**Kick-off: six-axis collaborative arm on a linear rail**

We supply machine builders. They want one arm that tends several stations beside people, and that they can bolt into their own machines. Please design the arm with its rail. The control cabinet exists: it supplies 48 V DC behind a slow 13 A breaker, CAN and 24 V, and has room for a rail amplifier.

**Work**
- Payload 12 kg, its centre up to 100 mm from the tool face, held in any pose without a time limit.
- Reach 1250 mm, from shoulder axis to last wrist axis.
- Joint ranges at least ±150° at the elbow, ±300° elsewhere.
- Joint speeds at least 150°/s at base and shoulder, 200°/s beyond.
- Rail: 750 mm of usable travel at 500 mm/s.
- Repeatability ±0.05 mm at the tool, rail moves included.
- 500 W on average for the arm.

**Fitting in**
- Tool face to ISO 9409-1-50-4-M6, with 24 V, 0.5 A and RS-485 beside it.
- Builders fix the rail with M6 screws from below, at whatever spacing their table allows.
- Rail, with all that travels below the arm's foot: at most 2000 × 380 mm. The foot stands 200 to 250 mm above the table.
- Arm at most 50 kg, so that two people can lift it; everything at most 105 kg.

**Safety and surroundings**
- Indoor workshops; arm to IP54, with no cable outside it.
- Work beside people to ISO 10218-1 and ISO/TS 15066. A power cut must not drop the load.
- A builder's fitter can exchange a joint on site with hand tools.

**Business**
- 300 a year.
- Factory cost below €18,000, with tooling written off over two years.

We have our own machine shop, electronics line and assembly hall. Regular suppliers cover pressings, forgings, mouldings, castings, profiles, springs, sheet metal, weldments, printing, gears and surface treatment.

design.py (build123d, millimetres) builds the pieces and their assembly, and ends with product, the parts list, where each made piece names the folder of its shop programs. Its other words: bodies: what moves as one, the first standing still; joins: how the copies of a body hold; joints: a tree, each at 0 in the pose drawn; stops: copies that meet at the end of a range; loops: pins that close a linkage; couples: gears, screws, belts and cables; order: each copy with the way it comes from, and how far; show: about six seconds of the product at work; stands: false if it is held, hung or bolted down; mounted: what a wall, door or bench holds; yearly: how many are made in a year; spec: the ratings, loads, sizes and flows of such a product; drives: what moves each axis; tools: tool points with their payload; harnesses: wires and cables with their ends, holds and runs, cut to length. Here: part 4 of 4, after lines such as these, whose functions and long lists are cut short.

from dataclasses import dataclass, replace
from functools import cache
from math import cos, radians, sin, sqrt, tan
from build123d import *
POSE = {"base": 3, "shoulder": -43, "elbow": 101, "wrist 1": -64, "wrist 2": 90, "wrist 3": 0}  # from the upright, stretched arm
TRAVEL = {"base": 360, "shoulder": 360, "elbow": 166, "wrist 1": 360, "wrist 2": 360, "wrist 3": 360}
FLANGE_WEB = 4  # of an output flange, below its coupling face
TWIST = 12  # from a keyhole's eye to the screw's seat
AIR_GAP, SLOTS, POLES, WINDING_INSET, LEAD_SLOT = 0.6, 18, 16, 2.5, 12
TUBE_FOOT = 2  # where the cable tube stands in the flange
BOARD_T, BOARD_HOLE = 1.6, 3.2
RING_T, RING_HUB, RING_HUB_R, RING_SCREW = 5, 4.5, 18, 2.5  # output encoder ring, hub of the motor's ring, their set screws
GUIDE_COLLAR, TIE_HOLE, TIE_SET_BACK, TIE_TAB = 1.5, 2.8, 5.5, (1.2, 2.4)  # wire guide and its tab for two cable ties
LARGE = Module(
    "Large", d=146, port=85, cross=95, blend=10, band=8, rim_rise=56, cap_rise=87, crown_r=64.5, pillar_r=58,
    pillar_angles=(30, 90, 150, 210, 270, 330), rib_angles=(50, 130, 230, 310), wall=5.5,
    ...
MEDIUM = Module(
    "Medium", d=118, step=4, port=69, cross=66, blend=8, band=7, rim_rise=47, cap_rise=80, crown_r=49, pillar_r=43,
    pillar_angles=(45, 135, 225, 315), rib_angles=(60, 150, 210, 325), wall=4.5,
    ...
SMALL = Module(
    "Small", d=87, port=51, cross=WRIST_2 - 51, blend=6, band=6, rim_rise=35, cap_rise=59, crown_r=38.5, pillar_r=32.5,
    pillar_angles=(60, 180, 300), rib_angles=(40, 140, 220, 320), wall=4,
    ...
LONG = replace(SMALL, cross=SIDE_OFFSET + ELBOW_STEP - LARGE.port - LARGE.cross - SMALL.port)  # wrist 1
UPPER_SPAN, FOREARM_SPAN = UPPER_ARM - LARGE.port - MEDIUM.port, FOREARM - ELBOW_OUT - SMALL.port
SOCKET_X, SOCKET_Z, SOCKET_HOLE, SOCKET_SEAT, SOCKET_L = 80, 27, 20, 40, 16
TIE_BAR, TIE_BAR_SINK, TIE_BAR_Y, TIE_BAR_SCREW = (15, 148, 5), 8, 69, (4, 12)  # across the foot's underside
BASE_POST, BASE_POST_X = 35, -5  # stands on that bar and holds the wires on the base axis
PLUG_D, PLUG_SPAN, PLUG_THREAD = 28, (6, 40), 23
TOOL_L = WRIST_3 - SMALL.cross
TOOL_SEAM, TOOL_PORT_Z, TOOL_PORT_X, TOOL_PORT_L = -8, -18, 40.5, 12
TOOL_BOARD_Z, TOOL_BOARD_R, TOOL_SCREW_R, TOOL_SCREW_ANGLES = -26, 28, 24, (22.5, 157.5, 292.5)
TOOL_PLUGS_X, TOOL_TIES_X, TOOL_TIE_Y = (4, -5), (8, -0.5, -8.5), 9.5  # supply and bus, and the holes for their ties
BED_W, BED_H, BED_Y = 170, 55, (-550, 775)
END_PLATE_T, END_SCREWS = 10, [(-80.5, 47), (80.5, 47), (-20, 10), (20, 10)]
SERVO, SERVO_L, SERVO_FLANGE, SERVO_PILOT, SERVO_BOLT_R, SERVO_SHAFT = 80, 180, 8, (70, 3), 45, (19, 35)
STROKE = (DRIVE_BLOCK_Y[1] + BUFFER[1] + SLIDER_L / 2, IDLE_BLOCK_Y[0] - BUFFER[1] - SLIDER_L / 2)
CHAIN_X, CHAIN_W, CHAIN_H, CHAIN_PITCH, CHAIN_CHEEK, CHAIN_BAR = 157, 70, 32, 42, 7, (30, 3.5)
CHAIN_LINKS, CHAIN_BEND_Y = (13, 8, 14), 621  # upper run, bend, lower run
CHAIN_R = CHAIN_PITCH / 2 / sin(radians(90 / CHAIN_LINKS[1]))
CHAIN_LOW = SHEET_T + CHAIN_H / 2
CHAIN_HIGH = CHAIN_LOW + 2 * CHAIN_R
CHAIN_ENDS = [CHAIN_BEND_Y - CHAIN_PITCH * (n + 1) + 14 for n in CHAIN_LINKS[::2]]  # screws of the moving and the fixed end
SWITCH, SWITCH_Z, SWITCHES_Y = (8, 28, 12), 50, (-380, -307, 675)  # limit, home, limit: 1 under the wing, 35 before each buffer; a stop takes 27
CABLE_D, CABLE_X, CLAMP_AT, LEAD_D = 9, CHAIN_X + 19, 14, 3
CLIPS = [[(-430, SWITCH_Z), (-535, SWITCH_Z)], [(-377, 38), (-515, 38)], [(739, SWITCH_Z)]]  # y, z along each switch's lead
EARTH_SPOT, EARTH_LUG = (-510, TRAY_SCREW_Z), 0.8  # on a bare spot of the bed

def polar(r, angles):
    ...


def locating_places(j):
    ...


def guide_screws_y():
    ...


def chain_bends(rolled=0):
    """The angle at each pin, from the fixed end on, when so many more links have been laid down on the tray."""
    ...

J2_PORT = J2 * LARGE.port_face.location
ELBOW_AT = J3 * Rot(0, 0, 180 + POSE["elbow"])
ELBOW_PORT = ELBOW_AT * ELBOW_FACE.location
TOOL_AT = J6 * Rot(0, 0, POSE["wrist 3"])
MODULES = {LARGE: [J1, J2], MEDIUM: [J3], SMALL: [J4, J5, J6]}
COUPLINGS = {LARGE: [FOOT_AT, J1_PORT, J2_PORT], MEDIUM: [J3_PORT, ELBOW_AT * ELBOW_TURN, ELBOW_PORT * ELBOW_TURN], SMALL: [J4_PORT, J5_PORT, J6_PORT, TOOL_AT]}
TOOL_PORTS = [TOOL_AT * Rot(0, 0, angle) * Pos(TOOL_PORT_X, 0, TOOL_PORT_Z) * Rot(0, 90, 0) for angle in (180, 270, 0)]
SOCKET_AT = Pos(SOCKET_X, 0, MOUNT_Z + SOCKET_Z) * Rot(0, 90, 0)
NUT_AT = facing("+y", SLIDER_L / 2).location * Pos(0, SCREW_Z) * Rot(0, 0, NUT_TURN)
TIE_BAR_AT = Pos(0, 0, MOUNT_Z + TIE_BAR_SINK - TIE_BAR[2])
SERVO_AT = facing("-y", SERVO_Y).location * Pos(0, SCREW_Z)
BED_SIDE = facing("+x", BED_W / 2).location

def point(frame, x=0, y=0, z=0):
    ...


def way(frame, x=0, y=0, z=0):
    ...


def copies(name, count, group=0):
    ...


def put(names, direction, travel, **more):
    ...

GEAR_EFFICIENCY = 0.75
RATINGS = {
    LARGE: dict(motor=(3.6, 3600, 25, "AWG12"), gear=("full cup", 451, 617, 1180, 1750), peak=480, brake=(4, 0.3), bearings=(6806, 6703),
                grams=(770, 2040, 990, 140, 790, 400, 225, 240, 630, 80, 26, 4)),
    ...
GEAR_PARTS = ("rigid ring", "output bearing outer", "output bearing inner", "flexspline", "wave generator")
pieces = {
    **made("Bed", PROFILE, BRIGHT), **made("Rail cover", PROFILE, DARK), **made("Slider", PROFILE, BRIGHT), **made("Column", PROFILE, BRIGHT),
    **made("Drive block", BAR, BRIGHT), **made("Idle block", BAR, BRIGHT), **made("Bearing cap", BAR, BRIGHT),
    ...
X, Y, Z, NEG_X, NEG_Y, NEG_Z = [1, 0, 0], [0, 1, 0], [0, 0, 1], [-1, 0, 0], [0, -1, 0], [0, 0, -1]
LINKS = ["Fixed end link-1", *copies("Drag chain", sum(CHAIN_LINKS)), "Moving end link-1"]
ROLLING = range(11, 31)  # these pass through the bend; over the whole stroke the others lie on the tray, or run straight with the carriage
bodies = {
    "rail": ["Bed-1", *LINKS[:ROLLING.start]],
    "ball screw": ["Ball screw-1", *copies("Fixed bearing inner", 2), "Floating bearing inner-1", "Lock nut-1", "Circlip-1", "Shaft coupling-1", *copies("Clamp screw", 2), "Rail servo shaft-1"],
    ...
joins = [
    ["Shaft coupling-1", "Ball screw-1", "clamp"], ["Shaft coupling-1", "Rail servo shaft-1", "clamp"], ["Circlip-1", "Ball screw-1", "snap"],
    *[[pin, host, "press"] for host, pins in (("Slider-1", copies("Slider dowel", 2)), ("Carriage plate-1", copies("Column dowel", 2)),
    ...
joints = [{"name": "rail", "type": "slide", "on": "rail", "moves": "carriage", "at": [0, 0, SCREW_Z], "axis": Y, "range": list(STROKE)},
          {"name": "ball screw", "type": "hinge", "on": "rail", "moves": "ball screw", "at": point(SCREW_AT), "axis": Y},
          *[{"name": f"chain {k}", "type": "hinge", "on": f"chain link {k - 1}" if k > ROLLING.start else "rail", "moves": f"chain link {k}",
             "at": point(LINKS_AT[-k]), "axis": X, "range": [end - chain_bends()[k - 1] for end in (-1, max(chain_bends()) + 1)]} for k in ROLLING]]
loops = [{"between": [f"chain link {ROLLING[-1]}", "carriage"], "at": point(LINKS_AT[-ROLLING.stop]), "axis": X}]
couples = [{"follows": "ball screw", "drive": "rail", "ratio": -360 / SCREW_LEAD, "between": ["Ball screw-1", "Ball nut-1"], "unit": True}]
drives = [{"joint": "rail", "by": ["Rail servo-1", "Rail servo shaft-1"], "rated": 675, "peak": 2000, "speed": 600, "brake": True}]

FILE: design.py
# axis: module, which of its size, housing, the housing's body, the output's body, degrees a second
AXES = {
    "base": (LARGE, 0, "Large housing-1", "shoulder link", "carriage", 178),
    "shoulder": (LARGE, 1, "Large housing-2", "upper arm", "shoulder link", 178),
    "elbow": (MEDIUM, 0, "Medium housing-1", "upper arm", "forearm", 267),
    "wrist 1": (SMALL, 0, "Long housing-1", "forearm", "wrist 1 link", 237),
    "wrist 2": (SMALL, 1, "Small housing-1", "wrist 1 link", "wrist 2 link", 237),
    "wrist 3": (SMALL, 2, "Small housing-2", "wrist 2 link", "tool", 237),
}


def board_of(axis):
    j, k = AXES[axis][:2]
    return "Last drive board-1" if axis == "wrist 3" else f"{j.name} drive board-{k + 1}"


def add_module(axis):
    """Enters a module's bodies, joins, joints and drive. Gives the steps that build it, and those that close it."""
    j, k, housing, held, driven, speed = AXES[axis]
    at, count, rating, rotor = MODULES[j][k], len(j.pillar_angles), RATINGS[j], f"{axis} rotor"
    up, down, side, far = way(at, z=1), way(at, z=-1), way(at, x=-1), j.cap_z + 30

    def many(part, number):
        return copies(f"{j.name} {part}", number, k)

    def one(part):
        return many(part, 1)[0]

    bush, board = f"Cable bush-{k + 1}" if j is SMALL else f"Wide cable bush-{list(AXES).index(axis) + 1}", board_of(axis)
    cooling = [[one("heat bridge")], many("bridge screw", 2), [one("gap pad")]] if j.bridge_xs else []
    skirt = ["Skirt ring-1"] * j.loose_skirt
    keys, inners, outers = many("key", 2), many("rotor bearing inner", 2), many("rotor bearing outer", 2)
    cap_pillars = copies("Long cap pillar", count) if axis == "wrist 1" else copies(f"{j.name} cap pillar", count, k - (j is SMALL))
    gear_screws, flange_screws, shaft = many("gear screw", j.gear_screws[2]), many("flange screw", j.flange_screws[2]), one("rotor shaft")
    bodies[held] += [housing, *map(one, ("cap", "gasket", "rigid ring", "output bearing outer", "lip seal", "stator", "winding", "wave washer", "brake carrier", "brake", "tie post", "wire guide")),
                     one("bearing shim"), one("bore circlip"), *skirt, board, *sum(cooling, []), *outers, *gear_screws, *many("carrier screw", 4), *many("brake screw", 3), *many("board pillar", count), *cap_pillars, *many("cap screw", count)]
    bodies[driven] += [*map(one, ("output flange", "flange dowel", "cable tube", "output bearing inner", "flexspline", "tube bearing inner", "encoder shim", "output encoder", "output ring screw")),
                       bush, *flange_screws]
    bodies[rotor] = [*map(one, ("rotor shaft", "rotor", "wave generator", "brake disc", "tube bearing outer", "motor encoder", "motor ring screw", "cam circlip", "shaft circlip")), *inners, *keys]
    joins.extend([[one("stator"), housing, "glue"], [one("gasket"), housing, "glue"], [one("lip seal"), housing, "press"], [bush, one("output flange"), "press"],
                  [one("flange dowel"), one("output flange"), "press"], *[[ring_, shaft, "press"] for ring_ in inners],
                  [one("rotor"), shaft, "glue"], [one("output flange"), one("cable tube"), "glue"], *[[ring_, housing, "press"] for ring_ in skirt],
                  [one("cam circlip"), shaft, "snap"], [one("shaft circlip"), shaft, "snap"], [one("bore circlip"), one("brake carrier"), "snap"],
                  [one("wire guide"), board, "glue"], *[[one("gap pad"), one("heat bridge"), "glue"]] * bool(cooling)])
    housing_turns = j is LARGE
    on, moves = (driven, held) if housing_turns else (held, driven)
    joints.extend([{"name": axis, "type": "hinge", "on": on, "moves": moves, "at": point(at), "axis": up, "range": [-TRAVEL[axis] - POSE[axis], TRAVEL[axis] - POSE[axis]]},
                   {"name": rotor, "type": "hinge", "on": held, "moves": rotor, "at": point(at, z=j.stack_z), "axis": up}])
    couples.append({"follows": rotor, "drive": axis, "ratio": j.gear[1] if housing_turns else -j.gear[1], "between": [one("wave generator"), one("flexspline")], "unit": True})
    drives.append({"joint": axis, "by": [one("stator"), one("rotor")], "rated": min(int(rating["motor"][0] * j.gear[1] * GEAR_EFFICIENCY), rating["gear"][1]),
                   "peak": rating["peak"], "speed": speed, "brake": True})
    build = [
        {"group": f"{axis} carrier", "steps": [{"put": [one("brake carrier")]}, put([inners[1], outers[1]], up, 20), put(one("bearing shim"), up, 20), put(one("bore circlip"), up, 20)]},
        {"group": rotor, "steps": [
            {"put": [shaft]}, put(one("rotor"), up, far), put([inners[0], outers[0]], down, 50), put(f"@{axis} carrier", up, 60), put(one("shaft circlip"), up, 60),
            {"put": [keys[1]], "path": [way(at, x=5), way(at, z=far)]}, put([one("brake"), one("brake disc")], up, far), put(many("brake screw", 3), up, far),
            put(one("motor encoder"), up, 60), put(one("motor ring screw"), side, 15)]},
        {"group": f"{axis} output", "steps": [{"put": [one("output flange")]}, put(one("flange dowel"), up, 20), put(one("cable tube"), up, 20), put(bush, down, 15)]},
        {"group": f"{axis} module", "steps": [
            {"put": [housing]}, put([one("stator"), one("winding")], up, far), put(one("wave washer"), up, far), put(f"@{rotor}", up, far),
            put(many("carrier screw", 4), up, far), put(one("lip seal"), down, far),
            {"put": [keys[0]], "path": [way(at, x=5), way(at, z=-far)]}, put(one("wave generator"), down, far), put(one("cam circlip"), down, far),
            put([*map(one, GEAR_PARTS[:-1])], down, far), put(gear_screws, down, far), *[put(ring_, down, 20) for ring_ in skirt],
            put(f"@{axis} output", down, far), put(flange_screws, down, 40),
            put([one("tube bearing inner"), one("tube bearing outer")], up, 60), put(one("encoder shim"), up, 60), put(one("output encoder"), up, 60),
            {"put": [one("output ring screw")], "path": [way(at, x=-RING_HUB_R), way(at, z=far)]},
            put(one("tie post"), up, far), put(many("board pillar", count), up, far), *[put(names, up, far) for names in cooling],
            put(board, up, 60), put(one("wire guide"), up, 60), put(cap_pillars, up, 60)]},
    ]
    return build, [put(one("gasket"), up, far), put(one("cap"), up, far), put(many("cap screw", count), up, 20)]


def add_coupling(j, k, body, incoming, slotted, band=None):
    """Enters a coupling's small pieces and gives its steps. slotted: what comes in carries the keyholes."""
    at, screws = COUPLINGS[j][k], copies(f"{j.name} coupling screw", j.bolts[2], k)
    cover, band, count = f"{j.name} cover ring-{k + 1}", band or f"{j.name} band-{k + 1}", len(j.locating_angles)
    locating, pins = copies(f"{j.name} locating screw", count, k), copies(f"{j.name} shear pin", count, k) if j.pin else []
    bodies[body] += [*screws, *pins, *locating, cover, band]
    sense, start = 1 if slotted else -1, [put(screws, way(at, z=1), 20)]
    if not slotted:
        incoming[-1]["steps"] += start
    return [*incoming, *start * slotted,
            put("@" + incoming[-1]["group"], way(at, z=sense), 40, turn={"at": point(at), "axis": way(at, z=1), "angle": -sense * TWIST}),
            *[{"put": [pin], "path": [way(at, z=j.lip + j.pin[1] / 2 + 0.2), way(at * place, z=20)]} for pin, place in zip(pins, locating_places(j))],
            *[put(screw, way(at * place, z=1), 10) for screw, place in zip(locating, locating_places(j))], {"put": [cover], "in_place": "opened"}, {"put": [band], "in_place": "opened"}]


def tube_group(name, at, first, tube, last, k):
    """The two cross pins go in while the epoxy is wet, and set the joints at both ends parallel."""
    return [{"group": name, "steps": [{"put": [tube]}, put(first, way(at, z=-1), 50), put(last, way(at, z=1), 50), put(copies("Tube pin", 2, k), way(at, x=-1), 20)]}]


BUILD, CLOSE = zip(*map(add_module, AXES))
order = [
    {"put": ["Bed-1"]}, put(copies("Guide", 2), Z, 60), put(copies("Guide screw", 2 * len(guide_screws_y())), Z, 60),
    put(["Runner block-2", "Runner block-4"], NEG_Y, 700), put(["Runner block-1", "Runner block-3"], NEG_Y, 600),
    {"group": "slider", "steps": [{"put": ["Slider-1"]}, put(copies("Gallery plug", 2), NEG_Y, 20), put(copies("Gallery plug", 2, 1), Y, 20), put(copies("Riser plug", 2), Z, 20),
                                  put(copies("Grease nipple", 2), NEG_X, 25), put("Grease nipple-3", X, 25), put(copies("Buffer", 2), NEG_Y, 20), put(copies("Buffer", 2, 1), Y, 20)]},
    put(copies("Grease seal", 4), Z, 20), put("@slider", Z, 60), put(copies("Runner screw", 16), Z, 60),
    {"group": "screw and nut", "steps": [{"put": ["Ball screw-1", "Ball nut-1"]}, put("Banjo-1", way(NUT_AT, y=1), 20), put("Hollow screw-1", way(NUT_AT, y=1), 30)]},
    put("Grease seal-5", Y, 20), put("@screw and nut", Y, 1350), put(copies("Ball nut screw", 4), Y, 40),
    # The lock nut is tightened and locked in the open; the drive block then slides over it.
    {"group": "fixed bearings", "steps": [{"put": ["Bearing cap-1"]}, *[put([f"Fixed bearing inner-{k}", f"Fixed bearing outer-{k}"], NEG_Y, 20) for k in (2, 1)]]},
    put("@fixed bearings", NEG_Y, 130), put("Lock nut-1", NEG_Y, 120),
    put("Drive block-1", NEG_Y, 150), put(copies("Bearing cap screw", 4), Y, 30), put(copies("Block screw", 2) + copies("Block screw", 2, 2), Z, 100),
    put(["Floating bearing inner-1", "Floating bearing outer-1"], Y, 60), put("Circlip-1", Y, 60),
    put("Idle block-1", Y, 80), put(copies("Block screw", 2, 1) + copies("Block screw", 2, 3), Z, 100),
    put("Motor end plate-1", NEG_Y, 30), put(copies("End plate screw", 4), NEG_Y, 30), put("Far end plate-1", Y, 30), put(copies("End plate screw", 4, 1), Y, 30),
    put("Motor plate-1", NEG_Y, 30), put(copies("Motor plate screw", 4), NEG_Y, 40),
    {"group": "servo", "steps": [{"put": ["Shaft coupling-1"]}, put(["Rail servo-1", "Rail servo shaft-1"], NEG_Y, 40), put("Clamp screw-1", X, 30)]},
    put("@servo", NEG_Y, 90), put(copies("Servo screw", 4), NEG_Y, 200), put("Clamp screw-2", X, 100),
    put("Rail cover-1", Z, 40), put(copies("Rail cover screw", 6), Z, 20),
    put(copies("Slider dowel", 2), Z, 20), put("Carriage plate-1", Z, 30), put(copies("Carriage screw", 8), Z, 50),
    put(copies("Column dowel", 2), Z, 20), put("Column-1", Z, 30), put(copies("Column dowel", 2, 1), Z, 20), put("Top plate-1", Z, 30), put(copies("Column bolt", 4), Z, 130),
    put(copies("Proximity switch", 3), X, 30), put(copies("Switch screw", 6), X, 30), put(copies("Cable clip", len(sum(CLIPS, []))), X, 40),
    *[{"group": name, "steps": [{"put": [f"Chain {name}-1"]}, put(copies("Chain stud", 2, k), NEG_Z, 20)]} for k, name in enumerate(("bracket", "tray"))],
    put("Earth screw-1", X, 20), put("@tray", X, 60), put(copies("Tray screw", 4), X, 30), put("@bracket", X, 30), put(copies("Bracket screw", 4), X, 30),
    put([LINKS[0], LINKS[-1]], Z, 25), put(copies("Chain nut", 4), Z, 40), *[{"put": [link], "in_place": "opened"} for link in LINKS[1:-1]],
    {"group": "foot", "steps": [{"put": ["Foot-1"]}, put("Tie bar-1", NEG_Z, 20), put(copies("Tie bar screw", 2), NEG_Z, 20), put("Base tie post-1", Z, 70),
                                put("Base socket-1", X, 40), put(copies("Socket screw", 4), X, 30)]},
    put(copies("Foot dowel", 2), Z, 20), put("@foot", Z, 60),
    put(copies("Foot bolt", 4), Z, 90), put("Arm plug-1", X, 30),
    *add_coupling(LARGE, 0, "carriage", BUILD[0], True),
    *add_coupling(LARGE, 1, "shoulder link", BUILD[1], True),
    *add_coupling(LARGE, 2, "upper arm", tube_group("upper tube", J2_PORT, "Shoulder tube end-1", "Upper tube-1", "Upper tube end-1", 0), True),
    *add_coupling(MEDIUM, 0, "upper arm", BUILD[2], False),
    *add_coupling(MEDIUM, 1, "forearm", [{"group": "elbow bend", "steps": [{"put": ["Elbow bend-1"]}]}], False),
    *add_coupling(MEDIUM, 2, "forearm", tube_group("forearm tube", ELBOW_PORT, "Elbow tube end-1", "Forearm tube-1", "Wrist tube end-1", 1), True),
    *add_coupling(SMALL, 0, "forearm", BUILD[3], False),
    *add_coupling(SMALL, 1, "wrist 1 link", BUILD[4], False),
    *add_coupling(SMALL, 2, "wrist 2 link", BUILD[5], False),
    *add_coupling(SMALL, 3, "tool", [{"group": "tool end", "steps": [
        {"put": ["Tool end-1"]}, put("Tool board-1", way(TOOL_AT, z=1), 40), put(copies("Tool board screw", 3), way(TOOL_AT, z=1), 40),
        *[put(name, way(at, z=1), 25) for name, at in zip(("Tool socket-1", "Serial socket-1", "Guide button-1"), TOOL_PORTS)]]}], False, "Tool band-1"),
    *sum(CLOSE, []),
]


# ---- Wiring ----
# 48 V, 13 A at most on average and 42 A for under a second, comes from the cabinet behind a slow 13 A breaker. A chopper there takes what the motors feed back.
# It runs with the CAN pair through the arm cable and the base socket, and on from drive board to drive board as far as the tool board, which ends the bus.
# In a stop the drives brake first. Then the cabinet's two safety relays drop, as they do in a power cut: they open the supply and lay 1.5 ohm across the arm's side,
# which holds the bus to 32 V under a falling load. Below 39 V a comparator on each board cuts the brake coil and the supply of the gate drivers.
# The arm cable's screen earths the foot through the socket's shell. The bed has an earth screw of its own, the servo an earth core.
# Each drive board makes 12 V, 0.1 A for its gate drivers, 5 V, 0.25 A for the two encoder chips on its underside, and from that 3.3 V, 0.1 A for its logic.
# Its bridge feeds the motor at J5, and two switches in series the brake at J6, behind 1 A. J1 and J3 look to the port, J2 and J4 to the cable tube.
# The tool board makes 24 V, 0.8 A behind 1 A for the two sockets, and reads the guide button.
# The rail's three switches take 24 V, 20 mA from the cabinet. The servo's amplifier stands there too, with a cable for motor and brake and one for the encoder.
WRIST_FUSE, TOOL_FUSE = 10, 2  # amps, before J2 of wrists 1 and 2 and of wrist 3, for the thinner wires beyond
# Wire, wires to a pole, and steady amps, from the foot on. A wrist at its rating takes 4.3 A.
# Where a joint turns 360 degrees each way, each pole is split into thin wires that share a plain ferrule inside the terminal.
# They are tied with the joint in the middle of its range.
# Twist in degrees a metre, and what the wire bears: base 1880 of 2020, shoulder 2150 of 2550, wrists 3210 of 3440. The split poles bear 18.7, 14 and 12 A.
BUS = [("AWG18", 2, 13), ("AWG20", 2, 13), ("AWG14", 1, 13), ("1.5 mm2", 1, 13), ("AWG24", 3, 9.2), ("AWG24", 3, 4.9), ("AWG24", 1, 0.6)]
BUS_LENGTHS = [(215, 215), (265, 266), (570, 575), (720, 725), (175, 180), (174, 174), (155, 160)]  # supply, CAN
# Each pair is held on both sides of every joint, on the wire guide and on the tie post, so that no terminal feels its twist or its weight.
TIE_LENGTHS = {LARGE: (10.1, 10), MEDIUM: (10.1, 10), SMALL: (6.6, 7.4)}  # from the terminal to the wire guide
POST_LENGTHS = {LARGE: (25, 22), MEDIUM: (25, 22), SMALL: (23, 19)}  # from the terminal to the tie post
TIE_RISES, POST_SIDES = {LARGE: (2.6, 1.2), MEDIUM: (2.6, 1.2), SMALL: (1.9, 1)}, ((4.8, -3), (3.2, 3))
TOOL_TIE_LENGTHS = (4.2, 4.6)

SOCKET_LENGTHS, BASE_POST_SIDES = (80, 80), ((-0.2, -1.5), (-2, 3))  # from the socket to the post in the foot
BUS_SIDES = {LARGE: (-0.8, 2.4), MEDIUM: (-1.1, 1.7), SMALL: (-1.6, 2.3)}  # off the tube's axis
BUS_LAY = {"shoulder": -137, "wrist 1": 80, "wrist 2": -20}  # degrees that the two pairs wind round each other in a cable tube, to lie side by side at the next port
LEAD_LENGTHS = {LARGE: (75, 60), MEDIUM: (62, 38), SMALL: (51, 36)}  # motor, brake
TOOL_LENGTHS, ARM_CABLE_LENGTHS, SWITCH_LENGTHS = (17, 17, 17), (96, 1500, 84), (36.2, 58, 50.2)
TOOL_NETS = [["GND", "+24V", "DIO0", "DIO1", "DIO2", "DIO3", "AI0", "AI1"], ["+24V", "RS485_A", "GND", "RS485_B"], ["BUTTON", "GND"]]
CORE_COLOURS = ("white", "brown", "green", "yellow", "grey", "pink", "blue", "red")  # DIN 47100
OPEN_Y, SERVO_LEAD, EARTH_LEAD = -65, 26, 49.2  # from there the cables go on to the cabinet


def harness(name, after, first, last, via, wires, split=1, **run):
    """One run between two ends, pin to like pin, with split wires side by side on each pin."""
    return {"name": name, "after": after, "ends": {"a": first, "b": last}, "runs": [{"via": ["a", *via, "b"], **run}],
            "wires": [[net, f"a.{k}", f"b.{k}", size, round(amps / split, 2)] for k, (net, size, amps) in enumerate(wires, 1) for _ in range(split)]}


def leads(copy, frame, at, out, pitch):
    return {"on": copy, "by": "lead", "at": point(frame, *at), "out": way(frame, *out), "row": way(frame, y=1), "pitch": pitch}


def on_board(axis, ref, **more):
    j, k = AXES[axis][:2]
    return {"board": board_of(axis), "ref": ref, "out": way(MODULES[j][k], x=1), **more}


def module_harnesses(axis):
    j, k = AXES[axis][:2]
    at, (_, _, amps, size), x, board = MODULES[j][k], RATINGS[j]["motor"], j.room_r - 6, board_of(axis)
    brake_y, coil_r = j.notch[1] / 2 - 6, j.stator[0] / 2 - WINDING_INSET
    coil = leads(f"{j.name} winding-{k + 1}", at, (sqrt(coil_r**2 - j.leads_y**2), j.leads_y, j.stack_top + j.stator[3] / 2), X, 2.6)
    magnet = leads(f"{j.name} brake-{k + 1}", at, (sqrt(j.brake[0] ** 2 / 4 - brake_y**2), brake_y, j.brake_z + 3), X, 1.5)
    return [harness(f"{axis} motor", board, coil, on_board(axis, "J5", by="screw"), [LEAD_LENGTHS[j][0], point(at, x, j.leads_y, j.brake_z + j.pillar / 3)],
                    [(f"PHASE_{phase}", f"{size} {colour} PTFE", amps) for phase, colour in zip("UVW", ("yellow", "green", "red"))]),
            harness(f"{axis} brake", board, magnet, on_board(axis, "J6"), [LEAD_LENGTHS[j][1], point(at, x, brake_y, j.brake_z + 0.65 * j.pillar)],
                    [(net, f"AWG26 {colour} PTFE", RATINGS[j]["brake"][1]) for net, colour in (("BRAKE_48V", "orange"), ("BRAKE", "brown"))])]


def to_port(axis, pair):
    """The end at a board's notch and the way from there to the port. pair: 0 supply, 1 CAN."""
    j, k = AXES[axis][:2]
    at, cross = MODULES[j][k], (LONG if axis == "wrist 1" else j).cross
    end = on_board(axis, "J3", keyed="both CAN sockets are alike and in parallel") if pair else on_board(axis, "J1", by="screw")
    post = {"tie": f"{j.name} tie post-{k + 1}", "at": point(at * Pos(*j.post), *POST_SIDES[pair], j.brake_z + j.post_h - 3), "along": way(at, z=-1)}
    return end, [POST_LENGTHS[j][pair], f"{axis} post", point(at, j.port - 6, 3 * pair - 1, cross + 3)], {f"{axis} post": post}


def to_output(axis, pair):
    """The end beside a board's centre hole and the way from there down the cable tube, where the wires take the joint's turn as twist."""
    j, k = AXES[axis][:2]
    at, y = MODULES[j][k], BUS_SIDES[j][pair]
    end = on_board(axis, "J4", keyed="both CAN sockets are alike and in parallel") if pair else on_board(axis, "J2", by="screw")
    spots = polar(y, [90 + share * BUS_LAY.get(axis, 0) for share in (0, 0.5, 1, 1)])
    tie = {"tie": f"{j.name} wire guide-{k + 1}", "along": way(at, x=1),
           "at": point(at, j.tie_x, sum(j.tie_ys[pair:pair + 2]) / 2, j.board_z + BOARD_T + TIE_TAB[1] + TIE_RISES[j][pair])}
    return end, [TIE_LENGTHS[j][pair], "tie", *[point(at, *spot, z) for spot, z in zip(spots, (j.board_z - 3, j.board_z / 2, TUBE_FOOT, -FLANGE_WEB))]], {"tie": tie}


def bus_harnesses(pair):
    post = {"tie": "Base tie post-1", "at": point(TIE_BAR_AT, *BASE_POST_SIDES[pair], TIE_BAR[2] + BASE_POST - 3), "along": Z}
    socket = leads("Base socket-1", SOCKET_AT, (6 * pair - 3, 0, -SOCKET_L), (0, 0, -1), 5), [SOCKET_LENGTHS[pair], "foot post"], {"foot post": post}
    tie = {"tie": "Tool board-1", "at": point(TOOL_AT, TOOL_PLUGS_X[pair], TOOL_TIE_Y, TOOL_BOARD_Z + BOARD_T + 2.7 - pair), "along": way(TOOL_AT, y=-1)}
    tool = {"board": "Tool board-1", "ref": f"J{pair + 1}"}, [TOOL_TIE_LENGTHS[pair], "tool tie"], {"tool tie": tie}
    sections = [(socket, to_output("base", pair)), (to_port("base", pair), to_output("shoulder", pair)), (to_port("shoulder", pair), to_port("elbow", pair)),
                *[(to_port(b, pair), to_output(a, pair)) for a, b in zip(list(AXES)[2:], list(AXES)[3:])], (tool, to_output("wrist 3", pair))]
    side = 8 * pair - 4
    between = {"elbow": [point(J2_PORT, 0, side, z) for z in (30, UPPER_SPAN - 30)],
               "wrist 1": [*[point(ELBOW_PORT, 0, side, z) for z in (FOREARM_SPAN - 30, 0)], point(ELBOW_AT, 16, side, -40)]}
    for n, (axis, ((first, out, holds), (last, back, more)), (size, split, amps), lengths) in enumerate(zip([*AXES, "tool"], sections, BUS, BUS_LENGTHS)):
        step = "@tool end" if axis == "tool" else f"@{axis} module"
        wires = [[("+48V>FUSED" if n > 3 else "+48V", f"{size} red PTFE flex", amps), ("GND", f"{size} black PTFE flex", amps)],
                 [("CANH", "AWG26 white PTFE flex", 0.05), ("CANL", "AWG26 blue PTFE flex", 0.05)]][pair]
        laid = first.get("board", "Base socket-1")
        if axis.startswith("wrist"):  # tied to its post before the board covers it
            first, laid = {**first, "after": laid}, holds[f"{axis} post"]["tie"]
        yield {**harness(f"{axis} {('supply', 'CAN')[pair]}", laid, first, {**last, "after": step},
                         [*out, lengths[pair], *between.get(axis, []), *back[::-1]], wires, 1 if pair else split, **({"cover": "twisted"} if pair else {})),
               "holds": holds | {name: {**hold, "after": step} for name, hold in more.items()}}


def tool_harness(k, copy):
    return harness(f"{copy[:-2]} leads", copy, leads(copy, TOOL_PORTS[k], (0, 0, -TOOL_PORT_L), (0, 0, -1), 0.9), {"board": "Tool board-1", "ref": f"J{k + 3}"},
                   [TOOL_LENGTHS[k]], [(net, f"AWG28 {colour} PTFE", 0.8 if net in ("GND", "+24V") else 0.1) for net, colour in zip(TOOL_NETS[k], CORE_COLOURS)])


def switch_harness(k):
    x, clips, sense = BED_W / 2 + SWITCH[0] / 2, CLIPS[k], -1 if SWITCHES_Y[k] < 0 else 1
    first, along, ys = len(sum(CLIPS[:k], [])), [0, sense, 0], [y for y, _ in clips] + [BED_Y[sense > 0] + sense * 2 * END_PLATE_T]
    holds = {f"c{n}": {"by": f"Cable clip-{first + n + 1}", "at": [x, y, z], "along": along} for n, (y, z) in enumerate(clips)}
    return {"name": f"Switch {k + 1}", "holds": holds,
            "ends": {"a": {"on": f"Proximity switch-{k + 1}", "by": "lead", "at": [x, SWITCHES_Y[k] + sense * SWITCH[1] / 2, SWITCH_Z], "out": along},
                     "b": {"by": "open", "at": [x, ys[-1], clips[-1][1]], "out": [0, -sense, 0]}},
            "runs": [["a", SWITCH_LENGTHS[k], *[word for hold, y0, y1 in zip(holds, ys, ys[1:]) for word in (hold, abs(y1 - y0) + 0.2)], "b"]],
            "cables": [{"kind": "3x0.08 cable", "d": LEAD_D, "from": "a", "to": "b",
                        "cores": [["RAIL_24V", "1", "1", "brown", 0.02], ["RAIL_0V", "2", "2", "blue", 0.02], [f"SWITCH_{k + 1}", "3", "3", "black", 0.01]]}]}


def servo_harness(name, kind, d, at, out, amps):
    return {"name": name, "runs": [["a", SERVO_LEAD, "b"]], "cables": [{"kind": kind, "d": d, "from": "a", "to": "b", "amps": amps}],
            "ends": {"a": {"on": "Rail servo-1", "by": "mould", "at": point(SERVO_AT, *at), "out": way(SERVO_AT, *out)},
                     "b": {"by": "open", "at": point(SERVO_AT, *(Vector(at) + Vector(out) * SERVO_LEAD)), "out": way(SERVO_AT, *-Vector(out))}}}


harnesses = [
    harness("Earth", "Earth screw-1", {"on": "Earth screw-1", "by": "ring M4", "at": point(BED_SIDE, *EARTH_SPOT), "out": NEG_Y, "row": X},
            {"by": "open", "at": point(BED_SIDE, BED_Y[0] - 2 * END_PLATE_T, EARTH_SPOT[1], 3), "out": Y}, [EARTH_LEAD], [("PE", "2.5 mm2 green-yellow", 0)]),
    servo_harness("Servo motor", "6x0.5 screened servo cable", 7.5, (13, SERVO / 2 + 5, SERVO_L - 24), X, 4.2),
    servo_harness("Servo encoder", "4x0.14 screened encoder cable", 5, (8, SERVO / 2 + 3.5, SERVO_L - 58), X, 0.15),
    {"name": "Arm cable",
     "ends": {"plug": {"on": "Base socket-1", "drawn": "Arm plug-1", "by": "M23 4", "amps": 45, "at": point(SOCKET_AT, z=PLUG_SPAN[1]), "out": X},
              "cabinet": {"by": "open", "at": [CABLE_X, OPEN_Y, CHAIN_LOW], "out": Y}},
     "holds": {name: {"by": f"{name} end link-1", "at": [CABLE_X, y + CLAMP_AT, z], "along": Y} for name, y, z in zip(("Moving", "Fixed"), CHAIN_ENDS, (CHAIN_HIGH, CHAIN_LOW))},
     "runs": [["plug", ARM_CABLE_LENGTHS[0], "Moving"], {"via": ["Moving", ARM_CABLE_LENGTHS[1], *[[CABLE_X, CHAIN_BEND_Y + y, CHAIN_LOW + CHAIN_R + z] for y, z in polar(CHAIN_R, range(90, -91, -30))], "Fixed"], "chain": True}, ["Fixed", ARM_CABLE_LENGTHS[2], "cabinet"]],
     "cables": [{"kind": "4x2.5 screened robot cable", "d": CABLE_D, "from": "plug", "to": "cabinet", "cores": [
         ["+48V", "1", "1", "red", BUS[0][2]], ["GND", "2", "2", "black", BUS[0][2]], ["CANH", "3", "3", "white 0.25 mm2", 0.05], ["CANL", "4", "4", "blue 0.25 mm2", 0.05]]}]},
    *map(switch_harness, range(3)), *bus_harnesses(0), *bus_harnesses(1), *sum(map(module_harnesses, AXES), []),
    *map(tool_harness, range(3), ("Tool socket-1", "Serial socket-1", "Guide button-1")),
]

WORK = [(1.5, -3, -70, 65, -10, 25, 0, 60), (0.8, -3, -70, 35, -5, 0, 35, 60), (1.8, 3, -125, 35, -5, 0, -35, -150),
        (0.9, 3, -125, 85, -35, 20, 0, -150), (1.8, 0, 0, 0, 0, 0, 0, 0)]


def show():
    crest = CHAIN_LINKS[2] + CHAIN_LINKS[1] // 2 + 1
    for (_, start, *before), (seconds, end, *after) in zip(WORK[-1:] + WORK, WORK):
        count = abs(end - start) or 1
        for share in [(k + 1) / count for k in range(count)]:
            rolled = round(start + share * (end - start))
            arm = {axis: round(a + share * (b - a), 1) for axis, a, b in zip(AXES, before, after)}
            chain = {f"chain {k}": chain_bends(rolled)[k - 1] - chain_bends()[k - 1] for k in ROLLING[:-4] if k != crest}
            yield {"move": {"rail": 2 * CHAIN_PITCH * rolled, **arm, **chain}, "seconds": round(seconds / count, 2), "steady": count > 1}


product = {
    "name": "Six-axis collaborative arm on a rail",
    "yearly": 300,
    "pieces": pieces,
    "bodies": bodies,
    "joins": joins,
    "joints": joints,
    "loops": loops,
    "couples": couples,
    "drives": drives,
    "stops": [{"joint": "rail", "at": STROKE[0], "between": ["Buffer-1", "Drive block-1"]}, {"joint": "rail", "at": STROKE[1], "between": ["Buffer-3", "Idle block-1"]}],
    "tools": [{"on": "Tool end-1", "at": point(TOOL_AT, z=-TOOL_L), "payload_kg": 12}],
    "harnesses": harnesses,
    "order": order,
    "show": list(show()),
    "stands": False,
    "mounted": ["Bed-1"],
    "spec": {"grams": 40600 + 42000, "volts": 48, "watts": 500, "mates": [["Tool end-1", "PCD 50"]]},
}
